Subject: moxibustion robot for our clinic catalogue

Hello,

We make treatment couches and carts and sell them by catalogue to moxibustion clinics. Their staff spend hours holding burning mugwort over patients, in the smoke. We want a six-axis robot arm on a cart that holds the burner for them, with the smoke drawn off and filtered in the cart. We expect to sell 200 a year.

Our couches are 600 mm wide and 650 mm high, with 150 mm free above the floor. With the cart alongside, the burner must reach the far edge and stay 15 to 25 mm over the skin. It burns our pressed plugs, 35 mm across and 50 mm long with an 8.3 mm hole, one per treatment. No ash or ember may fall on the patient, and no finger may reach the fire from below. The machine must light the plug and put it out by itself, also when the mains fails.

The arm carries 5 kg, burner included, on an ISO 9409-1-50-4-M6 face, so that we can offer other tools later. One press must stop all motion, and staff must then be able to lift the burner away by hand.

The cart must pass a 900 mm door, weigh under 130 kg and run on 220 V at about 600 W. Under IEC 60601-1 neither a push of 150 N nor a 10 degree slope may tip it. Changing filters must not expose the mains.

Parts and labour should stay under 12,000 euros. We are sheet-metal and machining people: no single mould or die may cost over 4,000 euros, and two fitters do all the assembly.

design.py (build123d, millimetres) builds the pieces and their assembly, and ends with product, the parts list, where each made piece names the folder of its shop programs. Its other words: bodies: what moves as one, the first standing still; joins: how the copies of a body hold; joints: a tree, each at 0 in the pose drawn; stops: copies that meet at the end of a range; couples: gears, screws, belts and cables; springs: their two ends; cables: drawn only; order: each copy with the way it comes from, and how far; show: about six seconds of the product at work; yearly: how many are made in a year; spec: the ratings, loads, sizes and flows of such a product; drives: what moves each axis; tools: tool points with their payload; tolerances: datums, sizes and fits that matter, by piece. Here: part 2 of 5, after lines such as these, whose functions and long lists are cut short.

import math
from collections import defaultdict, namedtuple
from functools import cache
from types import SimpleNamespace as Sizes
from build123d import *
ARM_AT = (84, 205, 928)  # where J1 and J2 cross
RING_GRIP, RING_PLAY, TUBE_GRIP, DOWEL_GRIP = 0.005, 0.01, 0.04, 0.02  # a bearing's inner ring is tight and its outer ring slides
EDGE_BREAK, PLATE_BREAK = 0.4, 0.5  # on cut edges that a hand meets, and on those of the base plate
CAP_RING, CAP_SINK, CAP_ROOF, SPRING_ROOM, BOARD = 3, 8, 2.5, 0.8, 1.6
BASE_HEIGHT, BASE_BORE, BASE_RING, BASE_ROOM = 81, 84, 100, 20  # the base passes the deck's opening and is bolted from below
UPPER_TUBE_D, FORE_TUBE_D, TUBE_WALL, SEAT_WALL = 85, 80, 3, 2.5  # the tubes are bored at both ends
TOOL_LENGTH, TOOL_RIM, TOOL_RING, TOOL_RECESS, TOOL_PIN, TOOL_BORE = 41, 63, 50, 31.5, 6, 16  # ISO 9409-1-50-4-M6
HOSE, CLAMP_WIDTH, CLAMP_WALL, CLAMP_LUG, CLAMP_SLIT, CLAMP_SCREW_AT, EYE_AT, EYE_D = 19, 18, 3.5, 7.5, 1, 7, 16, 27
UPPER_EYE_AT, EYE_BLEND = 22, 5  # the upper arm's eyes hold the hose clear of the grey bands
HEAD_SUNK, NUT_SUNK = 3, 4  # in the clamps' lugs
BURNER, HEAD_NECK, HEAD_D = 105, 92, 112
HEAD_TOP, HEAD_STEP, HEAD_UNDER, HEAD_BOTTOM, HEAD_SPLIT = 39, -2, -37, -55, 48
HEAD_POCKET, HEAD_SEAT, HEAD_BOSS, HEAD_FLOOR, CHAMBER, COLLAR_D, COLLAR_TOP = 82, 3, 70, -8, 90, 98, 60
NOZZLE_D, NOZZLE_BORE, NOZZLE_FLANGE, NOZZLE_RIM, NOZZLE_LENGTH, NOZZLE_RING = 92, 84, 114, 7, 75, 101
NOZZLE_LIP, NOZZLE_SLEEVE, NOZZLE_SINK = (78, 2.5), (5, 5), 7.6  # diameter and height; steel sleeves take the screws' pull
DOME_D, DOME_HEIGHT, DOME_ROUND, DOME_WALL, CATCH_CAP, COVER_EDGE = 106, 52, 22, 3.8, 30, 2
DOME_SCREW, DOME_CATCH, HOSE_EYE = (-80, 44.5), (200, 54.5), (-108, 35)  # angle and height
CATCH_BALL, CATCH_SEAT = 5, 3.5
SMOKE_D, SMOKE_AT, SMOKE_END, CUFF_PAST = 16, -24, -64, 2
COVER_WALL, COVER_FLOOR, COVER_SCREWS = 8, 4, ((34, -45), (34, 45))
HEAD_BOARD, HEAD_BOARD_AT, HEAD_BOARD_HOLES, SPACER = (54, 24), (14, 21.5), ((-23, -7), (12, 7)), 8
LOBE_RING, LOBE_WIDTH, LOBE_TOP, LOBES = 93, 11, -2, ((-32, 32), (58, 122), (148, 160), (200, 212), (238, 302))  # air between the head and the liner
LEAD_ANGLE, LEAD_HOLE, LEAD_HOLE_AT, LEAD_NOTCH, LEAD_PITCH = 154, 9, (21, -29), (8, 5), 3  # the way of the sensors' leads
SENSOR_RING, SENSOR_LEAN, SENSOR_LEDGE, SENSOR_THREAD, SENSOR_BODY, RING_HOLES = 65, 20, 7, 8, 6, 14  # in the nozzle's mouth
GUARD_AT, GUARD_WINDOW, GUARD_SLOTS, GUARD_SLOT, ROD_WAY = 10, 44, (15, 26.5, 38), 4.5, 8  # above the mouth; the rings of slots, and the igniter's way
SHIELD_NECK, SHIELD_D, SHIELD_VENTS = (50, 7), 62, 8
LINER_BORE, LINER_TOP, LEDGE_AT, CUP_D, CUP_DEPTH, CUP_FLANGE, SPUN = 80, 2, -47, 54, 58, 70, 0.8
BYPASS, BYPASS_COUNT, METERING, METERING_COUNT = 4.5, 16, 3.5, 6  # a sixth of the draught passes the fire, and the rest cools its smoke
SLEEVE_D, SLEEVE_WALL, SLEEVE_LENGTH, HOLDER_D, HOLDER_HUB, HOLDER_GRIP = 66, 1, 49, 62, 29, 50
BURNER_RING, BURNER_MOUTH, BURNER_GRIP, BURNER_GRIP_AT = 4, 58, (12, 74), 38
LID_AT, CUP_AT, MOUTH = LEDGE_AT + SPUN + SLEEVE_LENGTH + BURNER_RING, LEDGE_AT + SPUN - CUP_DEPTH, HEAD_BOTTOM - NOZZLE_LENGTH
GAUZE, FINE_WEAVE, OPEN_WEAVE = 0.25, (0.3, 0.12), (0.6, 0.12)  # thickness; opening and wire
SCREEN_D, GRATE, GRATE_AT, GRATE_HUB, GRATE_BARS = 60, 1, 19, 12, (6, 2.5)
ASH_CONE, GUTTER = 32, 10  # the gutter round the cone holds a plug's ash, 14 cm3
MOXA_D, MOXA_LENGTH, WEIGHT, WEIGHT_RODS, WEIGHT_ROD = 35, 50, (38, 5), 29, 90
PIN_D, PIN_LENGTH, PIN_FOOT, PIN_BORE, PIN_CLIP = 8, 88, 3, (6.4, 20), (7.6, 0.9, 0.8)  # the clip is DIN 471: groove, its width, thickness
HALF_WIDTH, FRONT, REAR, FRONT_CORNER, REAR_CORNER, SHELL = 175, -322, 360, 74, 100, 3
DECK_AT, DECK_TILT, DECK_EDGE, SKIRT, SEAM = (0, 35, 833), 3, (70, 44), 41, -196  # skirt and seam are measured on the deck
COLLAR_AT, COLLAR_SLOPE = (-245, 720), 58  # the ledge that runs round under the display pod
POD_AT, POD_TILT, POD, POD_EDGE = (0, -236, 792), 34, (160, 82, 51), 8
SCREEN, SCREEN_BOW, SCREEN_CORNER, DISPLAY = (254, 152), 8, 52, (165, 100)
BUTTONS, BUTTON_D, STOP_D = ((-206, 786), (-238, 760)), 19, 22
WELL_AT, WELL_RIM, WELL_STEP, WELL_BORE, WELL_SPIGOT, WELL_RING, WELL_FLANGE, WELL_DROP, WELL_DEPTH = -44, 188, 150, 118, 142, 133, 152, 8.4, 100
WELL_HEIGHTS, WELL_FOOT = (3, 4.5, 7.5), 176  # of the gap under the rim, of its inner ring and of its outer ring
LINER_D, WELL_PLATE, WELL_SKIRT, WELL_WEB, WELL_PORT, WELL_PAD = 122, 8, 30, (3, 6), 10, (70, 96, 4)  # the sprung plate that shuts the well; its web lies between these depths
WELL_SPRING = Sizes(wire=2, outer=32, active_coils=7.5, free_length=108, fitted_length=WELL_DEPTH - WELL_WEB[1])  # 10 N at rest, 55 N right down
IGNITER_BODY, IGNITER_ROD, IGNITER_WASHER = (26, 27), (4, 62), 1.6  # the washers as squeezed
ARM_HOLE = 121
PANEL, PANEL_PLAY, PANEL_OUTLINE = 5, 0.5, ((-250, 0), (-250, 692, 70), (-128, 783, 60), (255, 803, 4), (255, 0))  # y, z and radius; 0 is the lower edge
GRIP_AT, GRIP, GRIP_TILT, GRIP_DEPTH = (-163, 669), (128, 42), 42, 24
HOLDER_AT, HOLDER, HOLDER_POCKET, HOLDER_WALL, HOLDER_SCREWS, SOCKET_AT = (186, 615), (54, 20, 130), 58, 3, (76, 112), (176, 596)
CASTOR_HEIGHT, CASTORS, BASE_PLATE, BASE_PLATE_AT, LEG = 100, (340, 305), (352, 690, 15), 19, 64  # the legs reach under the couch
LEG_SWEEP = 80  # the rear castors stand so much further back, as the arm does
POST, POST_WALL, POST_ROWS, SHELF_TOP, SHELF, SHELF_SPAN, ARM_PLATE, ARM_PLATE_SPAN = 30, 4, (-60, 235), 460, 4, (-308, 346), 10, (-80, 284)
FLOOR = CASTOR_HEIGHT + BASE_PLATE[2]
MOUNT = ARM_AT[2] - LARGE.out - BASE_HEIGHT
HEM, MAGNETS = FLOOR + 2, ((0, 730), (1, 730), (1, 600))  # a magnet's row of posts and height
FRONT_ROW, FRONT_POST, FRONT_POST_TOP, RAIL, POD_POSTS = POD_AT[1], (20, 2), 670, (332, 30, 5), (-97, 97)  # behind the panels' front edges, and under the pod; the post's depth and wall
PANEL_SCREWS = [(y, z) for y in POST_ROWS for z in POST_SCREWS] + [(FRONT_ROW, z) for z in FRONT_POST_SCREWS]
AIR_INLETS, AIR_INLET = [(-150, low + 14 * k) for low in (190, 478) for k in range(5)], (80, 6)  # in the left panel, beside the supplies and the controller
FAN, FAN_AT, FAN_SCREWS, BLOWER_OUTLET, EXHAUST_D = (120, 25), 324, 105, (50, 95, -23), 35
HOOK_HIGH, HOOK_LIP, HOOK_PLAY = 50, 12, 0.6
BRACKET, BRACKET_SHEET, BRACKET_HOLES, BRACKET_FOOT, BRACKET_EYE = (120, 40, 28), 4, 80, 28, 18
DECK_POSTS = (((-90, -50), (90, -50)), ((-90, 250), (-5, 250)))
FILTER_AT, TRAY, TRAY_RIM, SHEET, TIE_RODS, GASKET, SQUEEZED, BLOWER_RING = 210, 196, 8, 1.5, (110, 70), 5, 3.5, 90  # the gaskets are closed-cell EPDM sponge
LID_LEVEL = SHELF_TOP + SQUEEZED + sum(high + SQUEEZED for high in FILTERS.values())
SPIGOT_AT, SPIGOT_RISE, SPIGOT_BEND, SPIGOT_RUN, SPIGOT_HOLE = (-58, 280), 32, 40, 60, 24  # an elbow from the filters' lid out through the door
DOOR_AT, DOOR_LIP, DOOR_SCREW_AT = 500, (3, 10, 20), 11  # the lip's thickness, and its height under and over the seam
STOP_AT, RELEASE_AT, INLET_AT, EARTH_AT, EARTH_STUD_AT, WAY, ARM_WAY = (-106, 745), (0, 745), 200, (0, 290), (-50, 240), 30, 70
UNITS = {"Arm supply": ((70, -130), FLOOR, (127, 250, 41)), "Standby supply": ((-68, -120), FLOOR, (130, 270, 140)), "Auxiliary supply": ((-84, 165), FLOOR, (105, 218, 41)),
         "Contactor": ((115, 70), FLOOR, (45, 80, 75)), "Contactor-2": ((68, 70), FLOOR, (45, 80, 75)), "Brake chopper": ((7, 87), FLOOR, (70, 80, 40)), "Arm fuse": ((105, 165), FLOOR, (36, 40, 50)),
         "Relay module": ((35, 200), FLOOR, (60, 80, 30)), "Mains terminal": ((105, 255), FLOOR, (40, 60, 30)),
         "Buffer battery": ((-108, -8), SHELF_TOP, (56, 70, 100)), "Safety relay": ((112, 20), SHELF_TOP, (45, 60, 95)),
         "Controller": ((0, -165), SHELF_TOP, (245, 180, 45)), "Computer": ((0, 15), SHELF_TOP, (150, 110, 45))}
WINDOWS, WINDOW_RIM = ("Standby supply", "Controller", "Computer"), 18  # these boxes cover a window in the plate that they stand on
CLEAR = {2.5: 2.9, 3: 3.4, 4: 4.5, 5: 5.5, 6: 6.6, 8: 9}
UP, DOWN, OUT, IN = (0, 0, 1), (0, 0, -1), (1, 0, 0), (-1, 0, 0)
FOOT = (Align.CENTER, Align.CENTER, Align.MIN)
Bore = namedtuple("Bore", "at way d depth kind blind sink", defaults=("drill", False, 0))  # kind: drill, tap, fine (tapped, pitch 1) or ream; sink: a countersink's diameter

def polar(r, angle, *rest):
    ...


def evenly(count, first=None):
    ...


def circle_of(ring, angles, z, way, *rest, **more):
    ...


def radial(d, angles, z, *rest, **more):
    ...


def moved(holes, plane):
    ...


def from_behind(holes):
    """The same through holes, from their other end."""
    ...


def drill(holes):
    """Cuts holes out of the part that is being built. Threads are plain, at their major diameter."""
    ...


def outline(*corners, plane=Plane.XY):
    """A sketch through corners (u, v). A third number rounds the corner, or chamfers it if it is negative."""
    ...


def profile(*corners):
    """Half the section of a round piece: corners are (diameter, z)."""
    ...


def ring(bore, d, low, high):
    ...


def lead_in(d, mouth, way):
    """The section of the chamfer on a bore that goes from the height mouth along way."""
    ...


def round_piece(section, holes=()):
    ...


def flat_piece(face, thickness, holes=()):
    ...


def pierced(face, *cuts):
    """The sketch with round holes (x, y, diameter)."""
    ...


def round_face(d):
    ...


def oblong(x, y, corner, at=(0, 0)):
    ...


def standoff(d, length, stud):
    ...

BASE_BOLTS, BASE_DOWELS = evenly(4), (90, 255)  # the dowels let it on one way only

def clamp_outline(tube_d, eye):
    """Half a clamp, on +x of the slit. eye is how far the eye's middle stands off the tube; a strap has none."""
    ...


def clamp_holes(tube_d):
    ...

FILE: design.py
def clamp_half(tube_d, eye=0):
    """The half with the eye takes the nuts, the other the screws' heads."""
    with BuildPart() as piece:
        add(flat_piece(clamp_outline(tube_d, eye), CLAMP_WIDTH, clamp_holes(tube_d)))
        with BuildSketch(Plane.YZ.offset(CLAMP_LUG - (NUT_SUNK if eye else HEAD_SUNK))):
            with Locations(*[h.at[1:] for h in clamp_holes(tube_d)]):
                RegularPolygon(2.9, 6, major_radius=False, rotation=30) if eye else Circle(3)
        extrude(amount=CLAMP_LUG, mode=Mode.SUBTRACT)
    return piece.part


def make_upper_hose_clamp():
    return clamp_half(UPPER_TUBE_D, UPPER_EYE_AT)


def make_upper_clamp_strap():
    return clamp_half(UPPER_TUBE_D)


def make_forearm_hose_clamp():
    return clamp_half(FORE_TUBE_D, EYE_AT)


def make_forearm_clamp_strap():
    return clamp_half(FORE_TUBE_D)


# ---------------------------------------------------------------- head
def head_outline(inset=0, start=None, end=None):
    """Two rounds and their tangents, or the part of that between two places along x."""
    lean = math.degrees(math.asin((HEAD_D - HEAD_NECK) / 2 / BURNER))
    (ax, ay), (bx, by) = polar(HEAD_NECK / 2 - inset, 90 + lean), polar(HEAD_D / 2 - inset, 90 + lean)
    with BuildSketch() as sketch:
        with BuildLine():
            ThreePointArc((ax, ay), (inset - HEAD_NECK / 2, 0), (ax, -ay))
            Line((ax, -ay), (BURNER + bx, -by))
            ThreePointArc((BURNER + bx, -by), (BURNER + HEAD_D / 2 - inset, 0), (BURNER + bx, by))
            Line((BURNER + bx, by), (ax, ay))
        make_face()
        if start is not None:
            split(bisect_by=Plane.YZ.offset(start))
        if end is not None:
            split(bisect_by=Plane.YZ.offset(end), keep=Keep.BOTTOM)
    return sketch.sketch


ON_BURNER = Plane((BURNER, 0, 0))
HEAD_MOUTHS = (BURNER, CHAMBER, COLLAR_TOP), (0, HEAD_POCKET, HEAD_TOP), (0, TOOL_RIM, HEAD_SEAT)  # x, diameter and height
NOZZLE_SCREWS = evenly(4)
BOARD_SCREWS = [(HEAD_BOARD_AT[0] + x, HEAD_BOARD_AT[1] - y) for x, y in HEAD_BOARD_HOLES]  # the board hangs face down
HEAD_HOLES = Sizes(
    top=[Bore((TOOL_RING / 2, 0, 0), DOWN, TOOL_PIN - DOWEL_GRIP, -HEAD_FLOOR, "ream"), Bore((0, 0, 0), DOWN, TOOL_BORE, -HEAD_FLOOR)] + circle_of(TOOL_RING, evenly(4), 0, DOWN, CLEAR[6], -HEAD_FLOOR),
    nozzle=moved(circle_of(NOZZLE_RING, NOZZLE_SCREWS, HEAD_BOTTOM, UP, 3, 7.5, "tap", True), ON_BURNER),
    smoke=[Bore((BURNER - NOZZLE_RING / 2, 0, HEAD_BOTTOM), UP, 5, SMOKE_AT - SMOKE_D / 2 - HEAD_BOTTOM + 1, "tap", True)],  # the smoke tube's set screw, under the nozzle
    cover=[Bore((*at, HEAD_STEP), UP, 3, 7, "tap", True) for at in COVER_SCREWS], board=[Bore((*at, HEAD_FLOOR), UP, 2.5, 5.8, "tap", True) for at in BOARD_SCREWS],
    sides=[Bore((HEAD_SPLIT, 0, SMOKE_AT), OUT, SMOKE_D + 0.03, BURNER - CHAMBER / 2 - HEAD_SPLIT + 1, "ream"), Bore((HEAD_SPLIT, *LEAD_HOLE_AT), OUT, LEAD_HOLE, 12)]
    + radial(HEAD_NECK, HOSE_EYE[:1], HOSE_EYE[1], 4, 5, "tap")
    + moved(radial(COLLAR_D, DOME_SCREW[:1], DOME_SCREW[1], 3, 4, "tap") + radial(COLLAR_D, DOME_CATCH[:1], DOME_CATCH[1], CATCH_SEAT, 4), ON_BURNER))


def chamber_outline(bore):
    """The ribs between its lobes centre the liner and take the nozzle's screws."""
    with BuildSketch(ON_BURNER) as sketch:
        Circle(bore / 2)
        for start, end in LOBES:
            SlotArc(Edge.make_circle(LOBE_RING / 2, start_angle=start, end_angle=end), LOBE_WIDTH)
    return sketch.sketch


def make_head_body():
    with BuildPart() as piece:
        extrude(Pos(0, 0, HEAD_STEP) * head_outline(), HEAD_TOP - HEAD_STEP)
        chamfer(piece.edges().group_by(Axis.Z)[-1], 1.5)
        extrude(Pos(0, 0, HEAD_UNDER) * head_outline(start=HEAD_SPLIT), HEAD_STEP - HEAD_UNDER)
        for x, d, low, high in ((BURNER, HEAD_D, HEAD_BOTTOM, HEAD_UNDER), (BURNER, COLLAR_D, HEAD_TOP, COLLAR_TOP), (0, HEAD_BOSS, HEAD_FLOOR, HEAD_STEP)):
            with Locations((x, 0, low)):
                Cylinder(d / 2, high - low, align=FOOT)
        chamfer(piece.edges().group_by(Axis.Z)[-1], 1.5)
        chamfer(piece.edges().group_by(Axis.Z)[0], EDGE_BREAK)
        extrude(Pos(0, 0, HEAD_BOTTOM) * chamber_outline(CHAMBER - 1), LOBE_TOP - HEAD_BOTTOM, mode=Mode.SUBTRACT)
        for x, d, low in ((BURNER, CHAMBER, HEAD_BOTTOM), (0, HEAD_POCKET, HEAD_SEAT), (0, TOOL_RIM, 0)):
            with Locations((x, 0, low)):
                Cylinder(d / 2, COLLAR_TOP - low, align=FOOT, mode=Mode.SUBTRACT)
        for x, d, mouth in HEAD_MOUTHS:
            revolve(Pos(x, 0, 0) * lead_in(d, mouth, -1), Axis((x, 0, 0), UP), mode=Mode.SUBTRACT)
        drill(sum(vars(HEAD_HOLES).values(), []))
    return piece.part


COVER_END, COVER_INSIDE = HEAD_SPLIT - 0.3, HEAD_UNDER + COVER_FLOOR
COVER_HOLES = [Bore((*at, HEAD_STEP), DOWN, CLEAR[3], HEAD_STEP - HEAD_UNDER) for at in COVER_SCREWS], [Bore((-HEAD_NECK / 2, 0, SMOKE_AT), OUT, SMOKE_D + 0.5, COVER_WALL + 7)]


def make_sensor_cover():
    with BuildPart() as piece:
        extrude(Pos(0, 0, HEAD_UNDER) * head_outline(end=COVER_END), HEAD_STEP - HEAD_UNDER)
        fillet(piece.edges().group_by(Axis.Z)[0], COVER_EDGE)
        extrude(Pos(0, 0, COVER_INSIDE) * head_outline(COVER_WALL), HEAD_TOP, mode=Mode.SUBTRACT)
        drill(sum(COVER_HOLES, []))
    return piece.part


def make_sensor_board():
    return flat_piece(pierced(oblong(*HEAD_BOARD, 2), *[(*at, 2.7) for at in HEAD_BOARD_HOLES]), BOARD)


NOZZLE_SECTION = profile((NOZZLE_BORE, 3, -0.5), (CHAMBER - 0.2, 3, -0.5), (CHAMBER - 0.2, 0), (NOZZLE_FLANGE, 0, 2), (NOZZLE_FLANGE, -NOZZLE_RIM, 3), (NOZZLE_D, -NOZZLE_RIM), (NOZZLE_D, -NOZZLE_LENGTH, 3),
                         (NOZZLE_LIP[0], -NOZZLE_LENGTH, 1), (NOZZLE_LIP[0], NOZZLE_LIP[1] - NOZZLE_LENGTH), (NOZZLE_BORE, NOZZLE_LIP[1] - NOZZLE_LENGTH))
NOZZLE_HOLES = circle_of(NOZZLE_RING, NOZZLE_SCREWS, 0, DOWN, NOZZLE_SLEEVE[0] + 0.5, NOZZLE_RIM)


def lead_notch():
    with BuildSketch() as sketch:
        with Locations(polar(NOZZLE_BORE / 2, LEAD_ANGLE)):
            SlotOverall(2 * LEAD_NOTCH[0], LEAD_NOTCH[0], LEAD_ANGLE)
    return sketch.sketch


def make_nozzle():
    """It hangs on four washers, which are sunk in its flange. Its lip carries the sensor ring."""
    with BuildPart() as piece:
        revolve(NOZZLE_SECTION, Axis.Z)
        extrude(lead_notch(), LEAD_NOTCH[1], both=True, mode=Mode.SUBTRACT)
        with Locations(*[(*h.at[:2], -NOZZLE_RIM) for h in NOZZLE_HOLES]):
            Cylinder(NOZZLE_SINK / 2, NOZZLE_RIM - NOZZLE_SLEEVE[1], align=FOOT, mode=Mode.SUBTRACT)
        drill(NOZZLE_HOLES + NOZZLE_KEY_HOLE)
    return piece.part


def under_ring(d):
    """The height above the mouth of the sensor ring's hollow cone, at this diameter."""
    return NOZZLE_LIP[1] + (NOZZLE_LIP[0] - 1 - d) / 2 * math.tan(math.radians(SENSOR_LEAN))


RING_D, RING_SEAT, RING_HIGH = NOZZLE_BORE - 0.5, SHIELD_NECK[0] + 2 * SPUN + 0.4, SENSOR_LEDGE / math.cos(math.radians(SENSOR_LEAN))
RING_TOP = under_ring(RING_SEAT + 4) + RING_HIGH
SENSOR_RING_SECTION = profile((GUARD_WINDOW, under_ring(GUARD_WINDOW), -EDGE_BREAK), (NOZZLE_LIP[0] - 1, NOZZLE_LIP[1]), (RING_D, NOZZLE_LIP[1], -0.5), (RING_D, under_ring(RING_D) + RING_HIGH),
                              (RING_SEAT + 4, RING_TOP), (RING_SEAT, RING_TOP, -0.5), (RING_SEAT, GUARD_AT), (GUARD_WINDOW, GUARD_AT))
RING_ANGLES = evenly(RING_HOLES, LEAD_ANGLE - 180 / RING_HOLES)  # the first two holes take the sensors
RING_BORES = [Bore(polar(SENSOR_RING / 2, a, under_ring(SENSOR_RING)), polar(math.sin(math.radians(SENSOR_LEAN)), a, math.cos(math.radians(SENSOR_LEAN))), SENSOR_THREAD, SENSOR_LEDGE, "fine" if k < 2 else "drill")
              for k, a in enumerate(RING_ANGLES)]
RING_KEY = LEAD_ANGLE - 720 / RING_HOLES, 6  # angle and height of the set screw that keys the ring to the nozzle
RING_THREAD = radial(RING_D, RING_KEY[:1], RING_KEY[1], 3, 5.5, "tap", True)
NOZZLE_KEY_HOLE = radial(NOZZLE_D, RING_KEY[:1], RING_KEY[1] - NOZZLE_LENGTH, CLEAR[3], (NOZZLE_D - NOZZLE_BORE) / 2)


def make_sensor_ring():
    """Both sensors lean toward the spot under the ember and see past the nozzle's lip. Room air comes in beside them, and keeps the ring evenly cool."""
    return round_piece(SENSOR_RING_SECTION, RING_BORES + RING_THREAD)


SHIELD_LENGTH = NOZZLE_LENGTH + 3 - GUARD_AT - SPUN - 0.7  # it ends just under the liner
SHIELD_INSIDE = ((SHIELD_NECK[0], 0, 1.5), (*SHIELD_NECK, 3 + SPUN), (SHIELD_D, SHIELD_NECK[1] + (SHIELD_D - SHIELD_NECK[0]) / 2, 3), (SHIELD_D, SHIELD_LENGTH))
SHIELD_HOLES = radial(SHIELD_D + 2 * SPUN, evenly(SHIELD_VENTS, 0), SHIELD_LENGTH - 9, 8, 1.5)


def make_heat_shield():
    """It stands between the burner and the sensors with air on both sides, and throws the ember's heat toward the skin."""
    (neck, _, r), (_, low, hollow), (d, high, full), top = SHIELD_INSIDE
    t, drop = SPUN, SPUN * math.tan(math.radians(22.5))
    return round_piece(profile((GUARD_WINDOW, 0), *SHIELD_INSIDE, (d + 2 * t, top[1]), (d + 2 * t, high - drop, full + t), (neck + 2 * t, low - drop, hollow - t), (neck + 2 * t, -t, r + t), (GUARD_WINDOW, -t)), SHIELD_HOLES)


GUARD_D = SHIELD_NECK[0] - 3


def guard_face():
    with BuildSketch() as sketch:
        add(pierced(round_face(GUARD_D), (0, 0, ROD_WAY)))
        for d in GUARD_SLOTS:
            spoke = math.degrees((GUARD_SLOT + 2) / d)
            for angle in evenly(3):
                SlotArc(Edge.make_circle(d / 2, start_angle=angle - 60 + spoke, end_angle=angle + 60 - spoke), GUARD_SLOT, mode=Mode.SUBTRACT)
    return sketch.sketch


def make_guard_grille():
    """It stops a finger 14 short of the burner, and lies in the incoming air."""
    return flat_piece(guard_face(), GRATE)


def gauze(section, patch, weave=FINE_WEAVE):
    """Woven stainless gauze, open all over; only a few openings are drawn, on the plane patch"""
    opening, pitch = weave[0], sum(weave)
    with BuildPart() as piece:
        revolve(section, Axis.Z)
        with Locations(patch), GridLocations(pitch, pitch, 6, 6):
            Box(opening, opening, 2, mode=Mode.SUBTRACT)
    return piece.part


def make_ember_screen():
    """The second catch for embers, woven open to let the heat out. Its chimney lets the igniter through, and ends just under the moxa pin."""
    high, out = CUP_AT - MOUTH + GRATE_AT - PIN_FOOT - GUARD_AT - SPUN - GRATE - 2, ROD_WAY + 2 * GAUZE
    return gauze(profile((ROD_WAY, 0), (GUARD_D, 0), (GUARD_D, GAUZE), (out, GAUZE), (out, high), (ROD_WAY, high)), Plane((-GUARD_SLOTS[1] / 2, 0, 0)), OPEN_WEAVE)


DOME_SECTION = profile((COLLAR_D + 0.4, 0, -0.5), (DOME_D, 0), (DOME_D, DOME_HEIGHT, DOME_ROUND), (0, DOME_HEIGHT), (0, DOME_HEIGHT - DOME_WALL), (COLLAR_D + 0.4, DOME_HEIGHT - DOME_WALL, DOME_ROUND - DOME_WALL))
DOME_HOLES = radial(DOME_D, DOME_SCREW[:1], DOME_SCREW[1] - HEAD_TOP, CLEAR[3], DOME_WALL) + radial(DOME_D, DOME_CATCH[:1], DOME_CATCH[1] - HEAD_TOP, 8, DOME_WALL, "fine")


def make_dome():
    return round_piece(DOME_SECTION, DOME_HOLES)


LINER_SECTION = profile((CUP_D + 7, HEAD_BOTTOM + 3), (CHAMBER - 0.2, HEAD_BOTTOM + 3, -0.5), (CHAMBER - 0.2, LINER_TOP, -0.5), (LINER_BORE, LINER_TOP, -1),
                        (LINER_BORE, LEDGE_AT), (CUP_D + 7, LEDGE_AT))
LINER_HOLES = radial(CHAMBER, [180], SMOKE_AT, SMOKE_D + 0.5, 7) + circle_of((CUP_FLANGE + LINER_BORE) / 2, evenly(BYPASS_COUNT), HEAD_BOTTOM + 3, UP, BYPASS, LEDGE_AT - HEAD_BOTTOM - 3)


def make_chamber_liner():
    return round_piece(LINER_SECTION, LINER_HOLES)


def spun_section(hole, d, depth, flange):
    """A spun cup, mouth up: its inside floor lies at z = 0, and the top of its flange at depth."""
    t, r = SPUN, 3
    return profile((hole, 0), (d, 0, r), (d, depth, 1.5 + t), (flange, depth), (flange, depth - t), (d + 2 * t, depth - t, 1.5), (d + 2 * t, -t, r + t), (hole, -t))


CUP_SHAPE = (ASH_CONE + 0.4, CUP_D, CUP_DEPTH, CUP_FLANGE)


def make_burner_cup():
    return round_piece(spun_section(*CUP_SHAPE))


SLEEVE_HOLES = radial(SLEEVE_D, evenly(METERING_COUNT, 0), SMOKE_AT - LEDGE_AT - SPUN, METERING, SLEEVE_WALL + 0.5)


def make_burner_sleeve():
    """It keeps the glow off the liner, and its holes meter the draught through the fire."""
    return round_piece(ring(SLEEVE_D - 2 * SLEEVE_WALL, SLEEVE_D, 0, SLEEVE_LENGTH), SLEEVE_HOLES)


BURNER_RING_THREAD = Bore((BURNER_GRIP_AT, 0, BURNER_RING), DOWN, 4, BURNER_RING, "tap")


def burner_ring_face():
    return pierced(round_face(CHAMBER - 0.6), (0, 0, BURNER_MOUTH))


def make_burner_ring():
    """It centres the burner in the head, and carries the grip by which the burner is lifted out and its ash tipped away."""
    return flat_piece(burner_ring_face(), BURNER_RING, [BURNER_RING_THREAD])


def make_ash_mesh():
    """The ash slides off its cone into the cup's gutter, so the way of air and heat stays clear. It comes off downward behind a circlip."""
    t, brim, hole = GAUZE, ASH_CONE + 10, PIN_D + 0.1
    section = profile((brim, -SPUN), (ASH_CONE, -SPUN), (ASH_CONE, GUTTER), (GRATE_HUB, GRATE_AT), (hole, GRATE_AT), (hole, GRATE_AT - t), (GRATE_HUB - t, GRATE_AT - t),
                      (ASH_CONE - 2 * t, GUTTER - t / 2), (ASH_CONE - 2 * t, -SPUN - t), (brim, -SPUN - t))
    return gauze(section, Plane((-(ASH_CONE + GRATE_HUB) / 4, 0, (GUTTER + GRATE_AT) / 2), z_dir=(GUTTER - GRATE_AT, 0, (ASH_CONE - GRATE_HUB) / 2)))


def make_spark_screen():
    """It stands between the fire and the sleeve's holes."""
    return gauze(ring(SCREEN_D - 2 * GAUZE, SCREEN_D, 0, SLEEVE_LENGTH - 0.2), Plane((-SCREEN_D / 2, 0, SLEEVE_HOLES[0].at[2]), z_dir=OUT))


def grate_face():
    """The plug's glowing end stands on it, however short the plug has burnt."""
    count, width = GRATE_BARS
    with BuildSketch() as sketch:
        Circle(GRATE_HUB / 2)
        with PolarLocations(0, count):
            Rectangle(CUP_D, width, align=(Align.MIN, Align.CENTER))
        Circle(CUP_D / 2 - 0.05, mode=Mode.INTERSECT)
    return pierced(sketch.sketch, (0, 0, PIN_D + 0.1))


def make_grate():
    return flat_piece(grate_face(), GRATE)


HOLDER_SECTION = profile((0, -BURNER_RING), (BURNER_MOUTH - 0.6, -BURNER_RING, -1), (BURNER_MOUTH - 0.6, 0), (HOLDER_D, 0), (HOLDER_D, 4, -0.5), (18, 4, 1), (18, HOLDER_HUB, -0.5), (0, HOLDER_HUB))
HOLDER_THREAD = Bore((0, 0, HOLDER_HUB), DOWN, 6, 11, "tap", True)
HOLDER_GUIDES = circle_of(WEIGHT_RODS, evenly(2), 4, DOWN, CLEAR[4], 4 + BURNER_RING)


def make_moxa_holder():
    """The burner's lid. It is lifted straight off by its grip, and takes the feed weight with it."""
    return round_piece(HOLDER_SECTION, [HOLDER_THREAD, *HOLDER_GUIDES])


def handle(d, length, stud, stud_length):
    """Both grips end just under the dome, which so keeps lid and burner in place when the head tilts."""
    return round_piece(profile((0, -stud_length), (stud, -stud_length), (stud, 0), (d, 0), (d, length, 4), (0, length)))


PIN_SECTION = profile((0, 0), (PIN_D, 0), (PIN_D, PIN_LENGTH, -2), (0, PIN_LENGTH))
PIN_GROOVE = PIN_CLIP[0], PIN_FOOT - GAUZE - PIN_CLIP[1], PIN_FOOT - GAUZE
PIN_HOLLOW = Bore((0, 0, 0), UP, *PIN_BORE, blind=True, sink=PIN_D - 0.8)


def make_moxa_pin():
    """The igniter enters its hollow foot and makes the thin wall glow against the plug. The hollow is blind, so no ash falls through it."""
    with BuildPart() as piece:
        revolve(PIN_SECTION, Axis.Z)
        revolve(ring(PIN_GROOVE[0], PIN_D + 1, *PIN_GROOVE[1:]), Axis.Z, mode=Mode.SUBTRACT)
        drill([PIN_HOLLOW])
    return piece.part


def make_moxa_plug():
    return round_piece(ring(PIN_D + 0.3, MOXA_D, 0, MOXA_LENGTH))


WEIGHT_THREADS = circle_of(WEIGHT_RODS, evenly(2), WEIGHT[1], DOWN, 4, WEIGHT[1], "tap")


def weight_face():
    return pierced(round_face(WEIGHT[0]), (0, 0, PIN_D + 2))


def make_feed_weight():
    """It pushes the plug down its pin as it burns, on two long screws that slide in the lid."""
    return flat_piece(weight_face(), WEIGHT[1], WEIGHT_THREADS)


SMOKE_TUBE = BURNER - LINER_BORE / 2 - SMOKE_END


def make_smoke_tube():
    return round_piece(ring(SMOKE_D - 2, SMOKE_D, 0, SMOKE_TUBE))


def make_hose_cuff():
    """Its band clip draws it 0.4 into the tube, whose end lies on z = 0."""
    return round_piece(profile((SMOKE_D - 0.4, -CUFF_PAST), (HOSE + 1, -CUFF_PAST), (HOSE + 1, 3), (HOSE + 2.5, 3), (HOSE + 2.5, 11), (HOSE + 1, 11), (HOSE + 1, 14), (SMOKE_D - 0.4, 14)))


def make_dome_catch():
    """A ball plunger under a white cap. Its ball rides over the collar's chamfer into a seat, so the dome is simply pushed on and pulled off."""
    collar = (DOME_D - COLLAR_D) / 2
    with BuildPart() as piece:
        revolve(profile((0, 10), (18, 10, 1), (18, 8), (CATCH_CAP, 8, 2), (CATCH_CAP, 0), (8, 0), (8, -3.4), (0, -3.4)), Axis.Z)
        with Locations((0, 0, math.sqrt(CATCH_BALL**2 - CATCH_SEAT**2) / 2 - collar)):
            Sphere(CATCH_BALL / 2)
    return piece.part


def make_dome_screw():
    return round_piece(profile((0, 4), (9, 4, 1.5), (9, 0), (3, 0), (3, -7.5), (0, -7.5)))


def make_hose_eye():
    with BuildPart() as piece:
        revolve(profile((0, 4), (8, 4), (8, 0), (4, 0), (4, -4.5), (0, -4.5)), Axis.Z)
        with Locations(Plane((0, 0, EYE_AT), z_dir=OUT)):
            Torus(HOSE / 2 + 3, 2.5)
    return piece.part


def make_sensor(body=SENSOR_BODY):
    """A screw-in sensor that looks along +z."""
    return round_piece(profile((0, -body), (10, -body, -0.5), (10, 0), (SENSOR_THREAD, 0), (SENSOR_THREAD, SENSOR_LEDGE), (0, SENSOR_LEDGE)))


def make_lead_seal():
    """It keeps smoke from the board, and air from the snuffed fire."""
    return flat_piece(pierced(round_face(LEAD_HOLE + 1), *[(0, side * LEAD_PITCH / 2, 1.6) for side in (1, -1)]), 5)


def make_board_spacer():
    return standoff(2.5, SPACER, 5)


# ---------------------------------------------------------------- cart: shells
DECK = Pos(*DECK_AT) * Rot(DECK_TILT, 0, 0)  # the deck and the front shell are built in this frame
POD_FACE = Pos(*POD_AT) * Rot(POD_TILT, 0, 0)
ON_POD = DECK.inverse() * POD_FACE
SHELL_FOOT = (HEM - DECK_AT[2] - (FRONT - DECK_AT[1]) * math.tan(math.radians(DECK_TILT))) * math.cos(math.radians(DECK_TILT))


def on_deck(x, y, z):
    return (DECK.inverse() * Pos(x, y, z)).position


def deck_height(y):
    return DECK_AT[2] + (y - DECK_AT[1]) * math.tan(math.radians(DECK_TILT))


def rounded(a, b, r):
    """Distance from two faces that meet in an outside radius r."""
    return math.hypot(max(a + r, 0), max(b + r, 0)) + min(max(a, b) + r, 0) - r


def blended(a, b, width):
    """Distance from two bodies that flow into each other."""
    return min(a, b) - max(width - abs(a - b), 0) ** 2 / (4 * width)


def skin(x, along, above):
    """How far a point of the deck's frame lies outside the cart's skin: the body with its ledge, and the display pod."""
    (dc, ds), (lc, ls), (pc, ps) = polar(1, DECK_TILT), polar(1, COLLAR_SLOPE), polar(1, POD_TILT)
    y, z = DECK_AT[1] + along * dc - above * ds, DECK_AT[2] + along * ds + above * dc
    ledge = (z - COLLAR_AT[1]) * lc - (y - COLLAR_AT[0]) * ls + (HALF_WIDTH**2 - x * x) / 950
    side = abs(x) - HALF_WIDTH + 0.02 * max(-125 - y, 0)  # draft
    plan = rounded(side, FRONT - y, FRONT_CORNER) if y < 0 else rounded(side, y - REAR, REAR_CORNER)
    edge = DECK_EDGE[1] * min(max(0.5 + (z - 690) / 170, 0.5), 1)
    body = rounded(-blended(-above, -ledge, 50), plan * DECK_EDGE[1] / DECK_EDGE[0], edge)
    y, z = y - POD_AT[1], z - POD_AT[2]
    parts = abs(x) / (POD[0] + 0.03 * y), max(-y, 0) / POD[1], max(z - 0.05 * (y - 70), 0) / POD[2]
    size = sum(p**3 for p in parts) ** (1 / 3) + 1e-9
    steep = math.hypot(*((p / size) ** 2 / half for p, half in zip(parts, POD))) + 1e-9
    wall = max((size - 1) / steep, -POD[2]) + 0.05 * max(-20 - z, 0) + max(along - SEAM, 0) ** 2 / 260
    return blended(1.25 * body, rounded(wall, z * pc - y * ps, POD_EDGE), 20) / 1.25


def slope_of(x, y, z):
    here = skin(x, y, z)
    return [(skin(x + u, y + v, z + w) - here) / 0.1 for u, v, w in ((0.1, 0, 0), (0, 0.1, 0), (0, 0, 0.1))]


def reach(start, way, depth):
    """From start along way to the point that lies depth under the skin."""
    near, far = 0, 420
    for _ in range(17):
        t = (near + far) / 2
        x, y, z = (a + t * b for a, b in zip(start, way))
        here = skin(x, y, z)
        if depth and -3 * depth < here < -depth / 3:  # as a true distance, by the slope half way out to the skin
            slope = slope_of(x, y, z)
            here /= math.hypot(*slope_of(*(a + depth / 2 * b / math.hypot(*slope) for a, b in zip((x, y, z), slope))))
        near, far = (t, far) if here < -depth else (near, t)
    return tuple(a + t * b for a, b in zip(start, way))


def rib(y, z, angle, depth, count=60):
    """The skin's curve from side to side, in the plane through (y, z) that leans angle from the front over the top."""
    c, s = polar(1, angle)
    high = math.dist(reach((0, y, z), (0, -c, s), 0), (0, y, z))
    half = []
    for k in range(count + 1):
        u, v = polar(1, 90 * k / count)
        u, v = HALF_WIDTH * max(u, 0) ** 0.8, high * v**0.8
        half.append(reach((0, y, z), (u / math.hypot(u, v), -c * v / math.hypot(u, v), s * v / math.hypot(u, v)), depth))
    points = half + [(-x, y, z) for x, y, z in half[-2::-1]]
    return Edge.make_spline(points, parameters=list(range(len(points))))


def hull(stations, depth=0):
    """The solid through the ribs at these stations, depth under the skin."""
    ribs = [rib(*station, depth) for station in stations]
    return Solid.make_loft([Wire([edge, Edge.make_line(edge @ 1, edge @ 0)]) for edge in ribs])


def fan(y, z, r, angles):
    return [(y - polar(r, a)[0], z + polar(r, a)[1], a) for a in angles]


FRONT_STATIONS = [(-170, -200 - 7 * k - 2.2 * max(k - 22, 0) ** 2, 0) for k in range(34, 0, -1)] + fan(-150, -200, 20, [1.5 * k for k in range(59)])
DECK_STATIONS = [(232 - 12 * k + 6 * max(k - 28, 0), -70, 90) for k in range(45, 0, -1)] + fan(232, -98, 28, [90 + 5 * k for k in range(16)])

def panel_outline(play=0):
    """A side panel in y and z."""
    with BuildSketch() as sketch:
        add(outline(*[(y, z or HEM, *r) for y, z, *r in PANEL_OUTLINE]))
        if play:
            offset(amount=play)
    return sketch.sketch


def screen_outline(play=0):
    (a, b), bow = (v / 2 for v in SCREEN), SCREEN_BOW
    corners = [(a - bow, bow - b), (a - bow, b - bow), (bow - a, b - bow), (bow - a, bow - b)]
    with BuildSketch() as sketch:
        with BuildLine():
            for k, middle in enumerate(((a, 0), (0, b), (-a, 0), (0, -b))):
                ThreePointArc(corners[k], middle, corners[(k + 1) % 4])
        make_face()
        fillet(sketch.vertices(), SCREEN_CORNER)
        if play:
            offset(amount=play)
    return sketch.sketch


def panel_opening():
    """What the side panels leave free of the front shell, in y and z."""
    with BuildSketch() as sketch:
        add(panel_outline(PANEL_PLAY))
        add(outline((PANEL_OUTLINE[0][0] - PANEL_PLAY, 0), (0, 0), (0, 2 * HEM), (PANEL_OUTLINE[0][0] - PANEL_PLAY, 2 * HEM)))
    return sketch.sketch


def button_seats():
    """The planes on which the two buttons lie on the pod's side, in the deck's frame."""
    spots = [Vector(reach(tuple(on_deck(100, y, z)), OUT, 0)) for y, z in BUTTONS]
    return [Plane(at, z_dir=[skin(*(at + step)) - skin(*(at - step)) for step in (Vector(1, 0, 0), Vector(0, 1, 0), Vector(UP))]) for at in spots]


@cache
def make_front_shell():
    with BuildPart() as piece:
        add(hull(FRONT_STATIONS))
        with Locations((0, SEAM - 0.3, SHELL_FOOT)):
            Box(500, 300, 900, align=(Align.CENTER, Align.MAX, Align.MIN), mode=Mode.INTERSECT)
        add(hull(FRONT_STATIONS, SHELL), mode=Mode.SUBTRACT)
        extrude(DECK.inverse() * Plane.YZ.location * panel_opening(), 200, both=True, mode=Mode.SUBTRACT)
        extrude(ON_POD * screen_outline(0.4), 10, both=True, mode=Mode.SUBTRACT)
        with Locations(*button_seats()):
            Cylinder(BUTTON_D / 2 + 0.25, 20, mode=Mode.SUBTRACT)
    return piece.part


def deck_openings():
    return [(WELL_AT, 0, WELL_SPIGOT + 1), (ARM_AT[0], on_deck(*ARM_AT[:2], deck_height(ARM_AT[1])).Y, ARM_HOLE)]


# On each side an ear of the deck's skirt follows the panel's sloping edge down to the seam
DECK_FRONT, EAR_ROUND = SEAM + 0.3, PANEL_OUTLINE[2][2] + PANEL_PLAY
SLOPE_FOOT, SLOPE_TOP = (on_deck(0, y, z) for y, z, _ in PANEL_OUTLINE[1:3])
EAR_SLOPE = (SLOPE_TOP - SLOPE_FOOT).normalized()
EAR_AT = SLOPE_TOP.Y - (PANEL_PLAY + (SKIRT + SLOPE_TOP.Z) * EAR_SLOPE.Y) / EAR_SLOPE.Z
EAR_DROP = (EAR_AT - DECK_FRONT) * EAR_SLOPE.Z / EAR_SLOPE.Y


@cache
def make_deck():
    side = outline((DECK_FRONT, -SKIRT - EAR_DROP), (EAR_AT, -SKIRT, EAR_ROUND), (REAR, -SKIRT), (REAR, SKIRT), (DECK_FRONT, SKIRT), plane=Plane.YZ)
    with BuildPart() as piece:
        add(hull(DECK_STATIONS))
        extrude(side, 200, both=True, mode=Mode.INTERSECT)
        add(hull(DECK_STATIONS, SHELL), mode=Mode.SUBTRACT)
        for x, y, d in deck_openings():
            with Locations((x, y, 0)):
                Cylinder(d / 2, 60, mode=Mode.SUBTRACT)
    return piece.part


def deck_post_length(row):
    return deck_height(DECK_POSTS[row][0][1]) - SHELL / math.cos(math.radians(DECK_TILT)) - MOUNT - 0.1


DECK_POST_D, DECK_POST_HOLES = 25, [Bore((0, 0, 0), UP, 5, 14, "tap", True)]


def sloping_post(length, tilt):
    with BuildPart() as piece:
        Cylinder(DECK_POST_D / 2, length + DECK_POST_D, align=FOOT)
        split(bisect_by=Plane(Pos(0, 0, length) * Rot(tilt, 0, 0)), keep=Keep.BOTTOM)
        drill(DECK_POST_HOLES)
    return piece.part


def make_front_deck_post():
    return sloping_post(deck_post_length(0), DECK_TILT)


def make_rear_deck_post():
    return sloping_post(deck_post_length(1), DECK_TILT)


CARRIER_UNDER, RAIL_TOP = SHELL + 2.25, FRONT_POST_TOP + RAIL[2]
POD_POST = POD_AT[2] - CARRIER_UNDER / math.cos(math.radians(POD_TILT)) - RAIL_TOP - 0.1


def make_pod_post():
    """Two are bonded under the display's carrier and screwed to the frame's rail"""
    return sloping_post(POD_POST, POD_TILT)


def make_seam_seal():
    """A strip stuck under the seam between front shell and deck"""
    with BuildPart() as piece:
        add(hull([(SEAM + y, -48, 90) for y in range(-9, 10, 3)], SHELL))
        add(hull([(SEAM + y, -49, 90) for y in range(-12, 13, 3)], SHELL + 2), mode=Mode.SUBTRACT)
        split(bisect_by=Plane.XY.offset(1 - SKIRT))
    return piece.part


def grip_outline(play=0):
    with BuildSketch() as sketch:
        SlotOverall(GRIP[0] + 2 * play, GRIP[1] + 2 * play)
    return sketch.sketch


def panel_face(right):
    """Both panels are drawn as seen from the right."""
    with BuildSketch() as sketch:
        add(panel_outline())
        add(Pos(*GRIP_AT) * Rot(0, 0, GRIP_TILT) * grip_outline(), mode=Mode.SUBTRACT)
        if not right:
            with Locations(*AIR_INLETS):
                SlotOverall(*AIR_INLET, mode=Mode.SUBTRACT)
    return pierced(sketch.sketch, *[(*at, CLEAR[5]) for at in PANEL_SCREWS])


def panel_holes(right):
    holder = [Bore((HOLDER_AT[0], HOLDER_AT[1] + z, 0), UP, CLEAR[3], PANEL) for z in HOLDER_SCREWS]
    return holder + [Bore((*SOCKET_AT, 0), UP, 12.5, PANEL)] if right else [Bore((*at, 0), UP, STOP_D + 0.5, PANEL) for at in (STOP_AT, RELEASE_AT)]


MAGNET = (20, 3)


def side_panel(right):
    with BuildPart() as piece:
        extrude(panel_face(right), PANEL)
        with Locations(*[(POST_ROWS[row], z, 0 if right else PANEL - MAGNET[1]) for row, z in MAGNETS]):
            Cylinder(MAGNET[0] / 2 + 0.1, MAGNET[1], align=FOOT, mode=Mode.SUBTRACT)
        drill(panel_holes(right))
    return piece.part


def make_right_panel():
    return side_panel(True)


def make_left_panel():
    return side_panel(False)


def make_panel_hook():
    """Its foot lies on y = 0, and its lip reaches behind a post: a pull on the grip goes into the frame"""
    inside = POST + HOOK_PLAY
    with BuildPart() as piece:
        extrude(outline((0, 0), (40, 0), (40, 4), (12, 12, 6), (12, inside + 8, 4), (-HOOK_LIP, inside + 8, 1), (-HOOK_LIP, inside, -2), (0, inside)), HOOK_HIGH / 2, both=True)
    return piece.part


GRIP_WALL, GRIP_FLANGE = 1.6, 9


def grip_body(play):
    """The hollow of the grip cup, or what lies play outside it."""
    with BuildPart() as piece:
        extrude(grip_outline(play), GRIP_DEPTH + play, taper=8)
        fillet(piece.edges().group_by(Axis.Z)[-1], 10 + play)
    return piece.part


def make_grip_cup():
    with BuildPart() as piece:
        add(grip_body(GRIP_WALL))
        extrude(grip_outline(GRIP_FLANGE), GRIP_WALL)
        add(grip_body(0), mode=Mode.SUBTRACT)
    return piece.part


def make_black_panel():
    return flat_piece(screen_outline(), SHELL)


def display_carrier_face():
    with BuildSketch() as sketch:
        add(screen_outline(4.5))
        RectangleRounded(DISPLAY[0] + 2, DISPLAY[1] + 2, 1, mode=Mode.SUBTRACT)
    return sketch.sketch


def make_display_carrier():
    return flat_piece(display_carrier_face(), 2)


REAR_EDGE = PANEL_OUTLINE[-1][0] + 1
FAN_THREADS = [Bore((u * FAN_SCREWS / 2, v * FAN_SCREWS / 2, 0), UP, 4, 6, "tap", True) for u in (1, -1) for v in (1, -1)]
EXHAUST_AT = (BLOWER_OUTLET[0], FILTER_AT + BLOWER_OUTLET[1], SHELF_TOP - SHELF + BLOWER_OUTLET[2])
EXHAUST_LENGTH = REAR - SHEET - EXHAUST_AT[1] - 3.5
REAR_SCREWS = [(side * BRACKET_HOLES / 2, z + BRACKET_EYE) for side in (1, -1) for z in (FLOOR, SHELF_TOP)]
INLET, VENT = (48, 28), 7
VENTS = [(x, FAN_AT, 50, 8, 12) for x in (-29, 29)] + [(*EXHAUST_AT[::2], 22, 2, 18), (*EXHAUST_AT[::2], 30, 1, 0)]  # columns of slots: x and z of the middle, length, count, pitch


def vent_slots():
    with BuildSketch() as sketch:
        for x, z, long, count, pitch in VENTS:
            with Locations((x, z)), GridLocations(0, pitch, 1, count):
                SlotOverall(long, VENT)
    return sketch.sketch


def rear_cover_cuts():
    """Holes, inlet, the fan's vents and the exhaust's slots in x and z"""
    with BuildSketch() as sketch:
        add(vent_slots())
        with Locations(*[(h.at[0], FAN_AT + h.at[1]) for h in FAN_THREADS]):
            Circle(CLEAR[4] / 2)
        with Locations((0, INLET_AT)):
            RectangleRounded(*INLET, 1)
        with Locations(*REAR_SCREWS):
            Circle(CLEAR[5] / 2)
        with Locations(EARTH_STUD_AT):
            Circle(2.5)
    return sketch.sketch


def rear_wrap():
    """The plan of the rear cover and of the door over it."""
    out, back, r, t = HALF_WIDTH, REAR, REAR_CORNER, SHEET
    return outline((-out, REAR_EDGE), (t - out, REAR_EDGE), (t - out, back - t, r - t), (out - t, back - t, r - t), (out - t, REAR_EDGE), (out, REAR_EDGE), (out, back, r), (-out, back, r))


def cut_edges(wrap):
    """Both edges of the rim, all round the rear cover or the door."""
    rims = [face for face in wrap.faces() if any(edge.length < 2 * SHEET for edge in face.edges())]
    return [edge for face in rims for edge in face.edges() if edge.length > 2 * SHEET]


def make_rear_cover():
    with BuildPart() as piece:
        extrude(Pos(0, 0, HEM) * rear_wrap(), DOOR_AT - HEM)
        chamfer(cut_edges(piece), EDGE_BREAK)
        extrude(Plane.XZ.offset(-REAR) * rear_cover_cuts(), 5, both=True, mode=Mode.SUBTRACT)
        openings = piece.faces().sort_by(Axis.Y)[-1].inner_wires()
        chamfer([edge for wire in openings if abs(wire.bounding_box().size.Z - VENT) < 0.1 for edge in wire.edges()], EDGE_BREAK)
    return piece.part


def make_exhaust_duct():
    """Welded behind the rear cover's slots, it leads the blower's air out of the cart"""
    return round_piece(ring(EXHAUST_D - 3, EXHAUST_D, 0, EXHAUST_LENGTH))


def make_exhaust_sleeve():
    """Clipped on the blower's outlet, which ends on z = 0; the duct is pushed into it as the cover goes on."""
    return round_piece(profile((37.6, -14), (43, -14), (43, 20), (EXHAUST_D - 0.4, 20, -3), (EXHAUST_D - 0.4, 0), (37.6, 0)))


DOOR_SCREWS = [(side * BRACKET_HOLES / 2, z) for side in (1, -1) for z in (DOOR_AT + DOOR_SCREW_AT, MOUNT + BRACKET_EYE)]
SPIGOT_END = (SPIGOT_AT[0], SPIGOT_AT[1] + SPIGOT_BEND + SPIGOT_RUN, LID_LEVEL + SPIGOT_RISE + SPIGOT_BEND)
DOOR_HOLES = [(x, z, CLEAR[5]) for x, z in DOOR_SCREWS] + [(SPIGOT_END[0], SPIGOT_END[2], SPIGOT_HOLE)]


def door_top(y):
    return deck_height(y) - (SKIRT + 0.8) / math.cos(math.radians(DECK_TILT))


def make_filter_door():
    """No wire hangs on it, and the mains stay behind the cover below"""
    with BuildPart() as piece:
        extrude(Pos(0, 0, DOOR_AT + 1) * rear_wrap(), DECK_AT[2] - DOOR_AT)
        split(bisect_by=Plane(Pos(0, REAR, door_top(REAR)) * Rot(DECK_TILT, 0, 0)), keep=Keep.BOTTOM)
        chamfer(cut_edges(piece), EDGE_BREAK)
        drill([Bore((x, REAR, z), (0, -1, 0), d, SHEET) for x, z, d in DOOR_HOLES])
        chamfer(piece.faces().sort_by(Axis.Y)[-1].inner_wires().sort_by(SortBy.LENGTH)[-1].edges(), EDGE_BREAK)
    return piece.part


DOOR_LIP_THREADS = [Bore((side * BRACKET_HOLES / 2, DOOR_SCREW_AT, DOOR_LIP[0]), DOWN, 4, DOOR_LIP[0], "tap") for side in (1, -1)]


def door_lip_face():
    """The seam between cover and door lies on y = 0."""
    _, under, over = DOOR_LIP
    return oblong(BRACKET[0], under + over, 2, (0, (over - under) / 2))


def make_door_lip():
    return flat_piece(door_lip_face(), DOOR_LIP[0], DOOR_LIP_THREADS)


HOLDER_HOLES_THROUGH = [Bore((0, -HOLDER_WALL, z), (0, 1, 0), CLEAR[3], HOLDER_WALL, sink=7) for z in HOLDER_SCREWS]


def make_handset_holder():
    """Its back lies on y = 0."""
    (wide, deep, high), t = HOLDER, HOLDER_WALL
    with BuildPart() as piece:
        extrude(outline((-wide / 2, 0), (wide / 2, 0), (wide / 2, high, 14), (-wide / 2, high, 14), plane=Plane.XZ), t)
        extrude(outline((-wide / 2, 0), (-wide / 2, -deep, 8), (wide / 2, -deep, 8), (wide / 2, 0)), HOLDER_POCKET)
        extrude(outline((t - wide / 2, -t), (t - wide / 2, t - 0.6 - deep, 5), (wide / 2 - t, t - 0.6 - deep, 5), (wide / 2 - t, -t), plane=Plane.XY.offset(t)), high, mode=Mode.SUBTRACT)
        extrude(oblong(12, deep, 3, (0, -t - 1 - deep / 2)), HOLDER_POCKET, mode=Mode.SUBTRACT)  # the cord leaves by this slot when the handset is taken out
        drill(HOLDER_HOLES_THROUGH)
    return piece.part


# ---------------------------------------------------------------- cart: well
WELL_RIM_SECTION = profile((WELL_BORE, -WELL_DROP), (WELL_SPIGOT, -WELL_DROP, -0.5), (WELL_SPIGOT, 0), (WELL_FOOT, 0), (WELL_FOOT, WELL_HEIGHTS[0]), (WELL_RIM, WELL_HEIGHTS[0], -0.5),
                           (WELL_RIM, WELL_HEIGHTS[2], 2), (WELL_STEP, WELL_HEIGHTS[2], -0.5), (WELL_STEP, WELL_HEIGHTS[1]), (WELL_BORE, WELL_HEIGHTS[1], 1))
WELL_RIM_HOLES = circle_of(WELL_RING, evenly(4), -WELL_DROP, UP, 3, 8, "tap", True)
WELL_SHAPE = (12.5, LINER_D, WELL_DEPTH, WELL_FLANGE)
WELL_LINER_HOLES = circle_of(WELL_RING, evenly(4), WELL_DEPTH, DOWN, CLEAR[3], SPUN)
WELL_PLATE_SECTION = profile((0, -WELL_WEB[0]), (WELL_PAD[1], -WELL_WEB[0]), (WELL_PAD[1], 0, -0.5), (LINER_D - 0.8, 0, -0.3), (LINER_D - 0.8, -WELL_SKIRT, -1), (LINER_D - 6, -WELL_SKIRT), (LINER_D - 6, -WELL_PLATE),
                             (WELL_SPRING.outer + 1, -WELL_PLATE, -0.5), (WELL_SPRING.outer + 1, -WELL_WEB[1]), (0, -WELL_WEB[1]))
WELL_PLATE_HOLES = [Bore((0, 0, -WELL_WEB[0]), DOWN, WELL_PORT, WELL_WEB[1] - WELL_WEB[0])] + circle_of(WELL_PAD[1] + 10, evenly(6), 0, DOWN, 6, WELL_PLATE)


def make_well_rim():
    return round_piece(WELL_RIM_SECTION, WELL_RIM_HOLES)


def make_well_liner():
    return round_piece(spun_section(*WELL_SHAPE), WELL_LINER_HOLES)


def make_well_plate():
    """It covers the igniter until the nozzle presses it down. The fire then breathes through its port alone, which shuts on the igniter's body at the end of the stroke"""
    return round_piece(WELL_PLATE_SECTION, WELL_PLATE_HOLES)


def snuffer_face():
    return pierced(round_face(WELL_PAD[1] + 0.4), (0, 0, WELL_PAD[0]))


def make_snuffer_pad():
    """The nozzle's lip seals on it."""
    return flat_piece(snuffer_face(), WELL_PAD[2])


def make_well_spring():
    return round_piece(ring(WELL_SPRING.outer - 2 * WELL_SPRING.wire, WELL_SPRING.outer, 0, WELL_SPRING.fitted_length))


def make_well_gasket():
    return round_piece(ring(WELL_SPIGOT + 0.5, WELL_FLANGE, 0, WELL_DROP - SHELL + 0.6))


def make_igniter_body():
    """It sits between two soft washers, which let the rod find the moxa pin."""
    return round_piece(profile((0, IGNITER_BODY[1]), (*IGNITER_BODY, -1), (IGNITER_BODY[0], 0), (12, 0), (12, -14), (0, -14)))


def make_igniter():
    """Only its last 12 glow."""
    return round_piece(profile((0, 0), (IGNITER_ROD[0], 0), (*IGNITER_ROD, 1.5), (0, IGNITER_ROD[1])))


# ---------------------------------------------------------------- cart: frame
def unit_screws(name):
    (x, y), _, (wide, long, _) = UNITS[name]
    return [(x + u * math.copysign(wide / 2 - 10, x), y + v * (long / 2 + 7)) for u, v in (((-1, -1), (1, 1), (-1, 1), (1, -1)) if wide > 100 else ((-1, -1), (1, 1)))]


BRACKET_FACES = FRONT + SHELL + 0.1, REAR - SHEET
BRACKET_SCREWS = [(side * BRACKET_HOLES / 2, y) for y in (BRACKET_FACES[0] + BRACKET_FOOT, BRACKET_FACES[1] - BRACKET_FOOT) for side in (1, -1)]
CASTOR_PLACES = [(u * CASTORS[0], BASE_PLATE_AT + v * CASTORS[1] + LEG_SWEEP * (v > 0)) for u in (1, -1) for v in (1, -1)]
TIE_ROD_PLACES = [(u * TIE_RODS[0], FILTER_AT + v * TIE_RODS[1]) for u in (1, -1) for v in (1, -1)]
BLOWER_SCREWS = [(x, FILTER_AT + y) for x, y in (polar(BLOWER_RING / 2, a) for a in evenly(3, 90))]
SHELF_WAYS = ((115, -45), (115, 85), (-115, 60))  # for cables


def level_threads(level, thickness):
    places = BRACKET_SCREWS + [at for name, unit in UNITS.items() if unit[1] == level for at in unit_screws(name)]
    return [Bore((*at, thickness), DOWN, 4, thickness, "tap") for at in places]


CASTOR_HOLES = [Bore((*at, BASE_PLATE[2]), DOWN, 12, BASE_PLATE[2], "tap") for at in CASTOR_PLACES]
EARTH_HOLE = Bore((*EARTH_AT, BASE_PLATE[2]), DOWN, 5, BASE_PLATE[2], "tap")
BASE_PLATE_HOLES = [h._replace(sink=h.d + 2 * PLATE_BREAK) for h in from_behind(level_threads(FLOOR, BASE_PLATE[2]) + [EARTH_HOLE] + CASTOR_HOLES)]  # countersunk on the open underside
SHELF_HOLES = level_threads(SHELF_TOP, SHELF)
ARM_PLATE_HOLES = moved(circle_of(BASE_RING, BASE_BOLTS, ARM_PLATE, DOWN, CLEAR[8], ARM_PLATE) + circle_of(BASE_RING, BASE_DOWELS, ARM_PLATE, DOWN, 8 - DOWEL_GRIP, ARM_PLATE, "ream"), Plane((*ARM_AT[:2], 0))) + [
    Bore((*at, ARM_PLATE), DOWN, CLEAR[6], ARM_PLATE) for row in DECK_POSTS for at in row] + [Bore((*at, ARM_PLATE), DOWN, 4, ARM_PLATE, "tap") for at in BRACKET_SCREWS[2:]]


def with_windows(face, level):
    with BuildSketch() as sketch:
        add(face)
        for at, stands_on, (wide, long, _) in (UNITS[name] for name in WINDOWS):
            if stands_on == level:
                add(oblong(wide - 2 * WINDOW_RIM, long - 2 * WINDOW_RIM, 10, at), mode=Mode.SUBTRACT)
    return sketch.sketch


def base_plate_face():
    """Four legs set the castors so wide that a push of 150 N at the elbow doesn't tip the cart."""
    waist, tip, end = BASE_PLATE[0] / 2, CASTORS[0] + LEG / 2, BASE_PLATE[1] / 2
    inside, back = 2 * CASTORS[1] - end, LEG_SWEEP * (tip - waist) / (CASTORS[0] - waist)
    side = [(tip, -end, 30), (tip, -inside, 30), (waist, -inside, 20), (waist, inside, 20), (tip, inside + back, 30), (tip, end + back, 30), (waist, end, 20)]
    return with_windows(outline(*[(hand * x, BASE_PLATE_AT + y, r) for hand in (1, -1) for x, y, r in side[::hand]]), FLOOR)
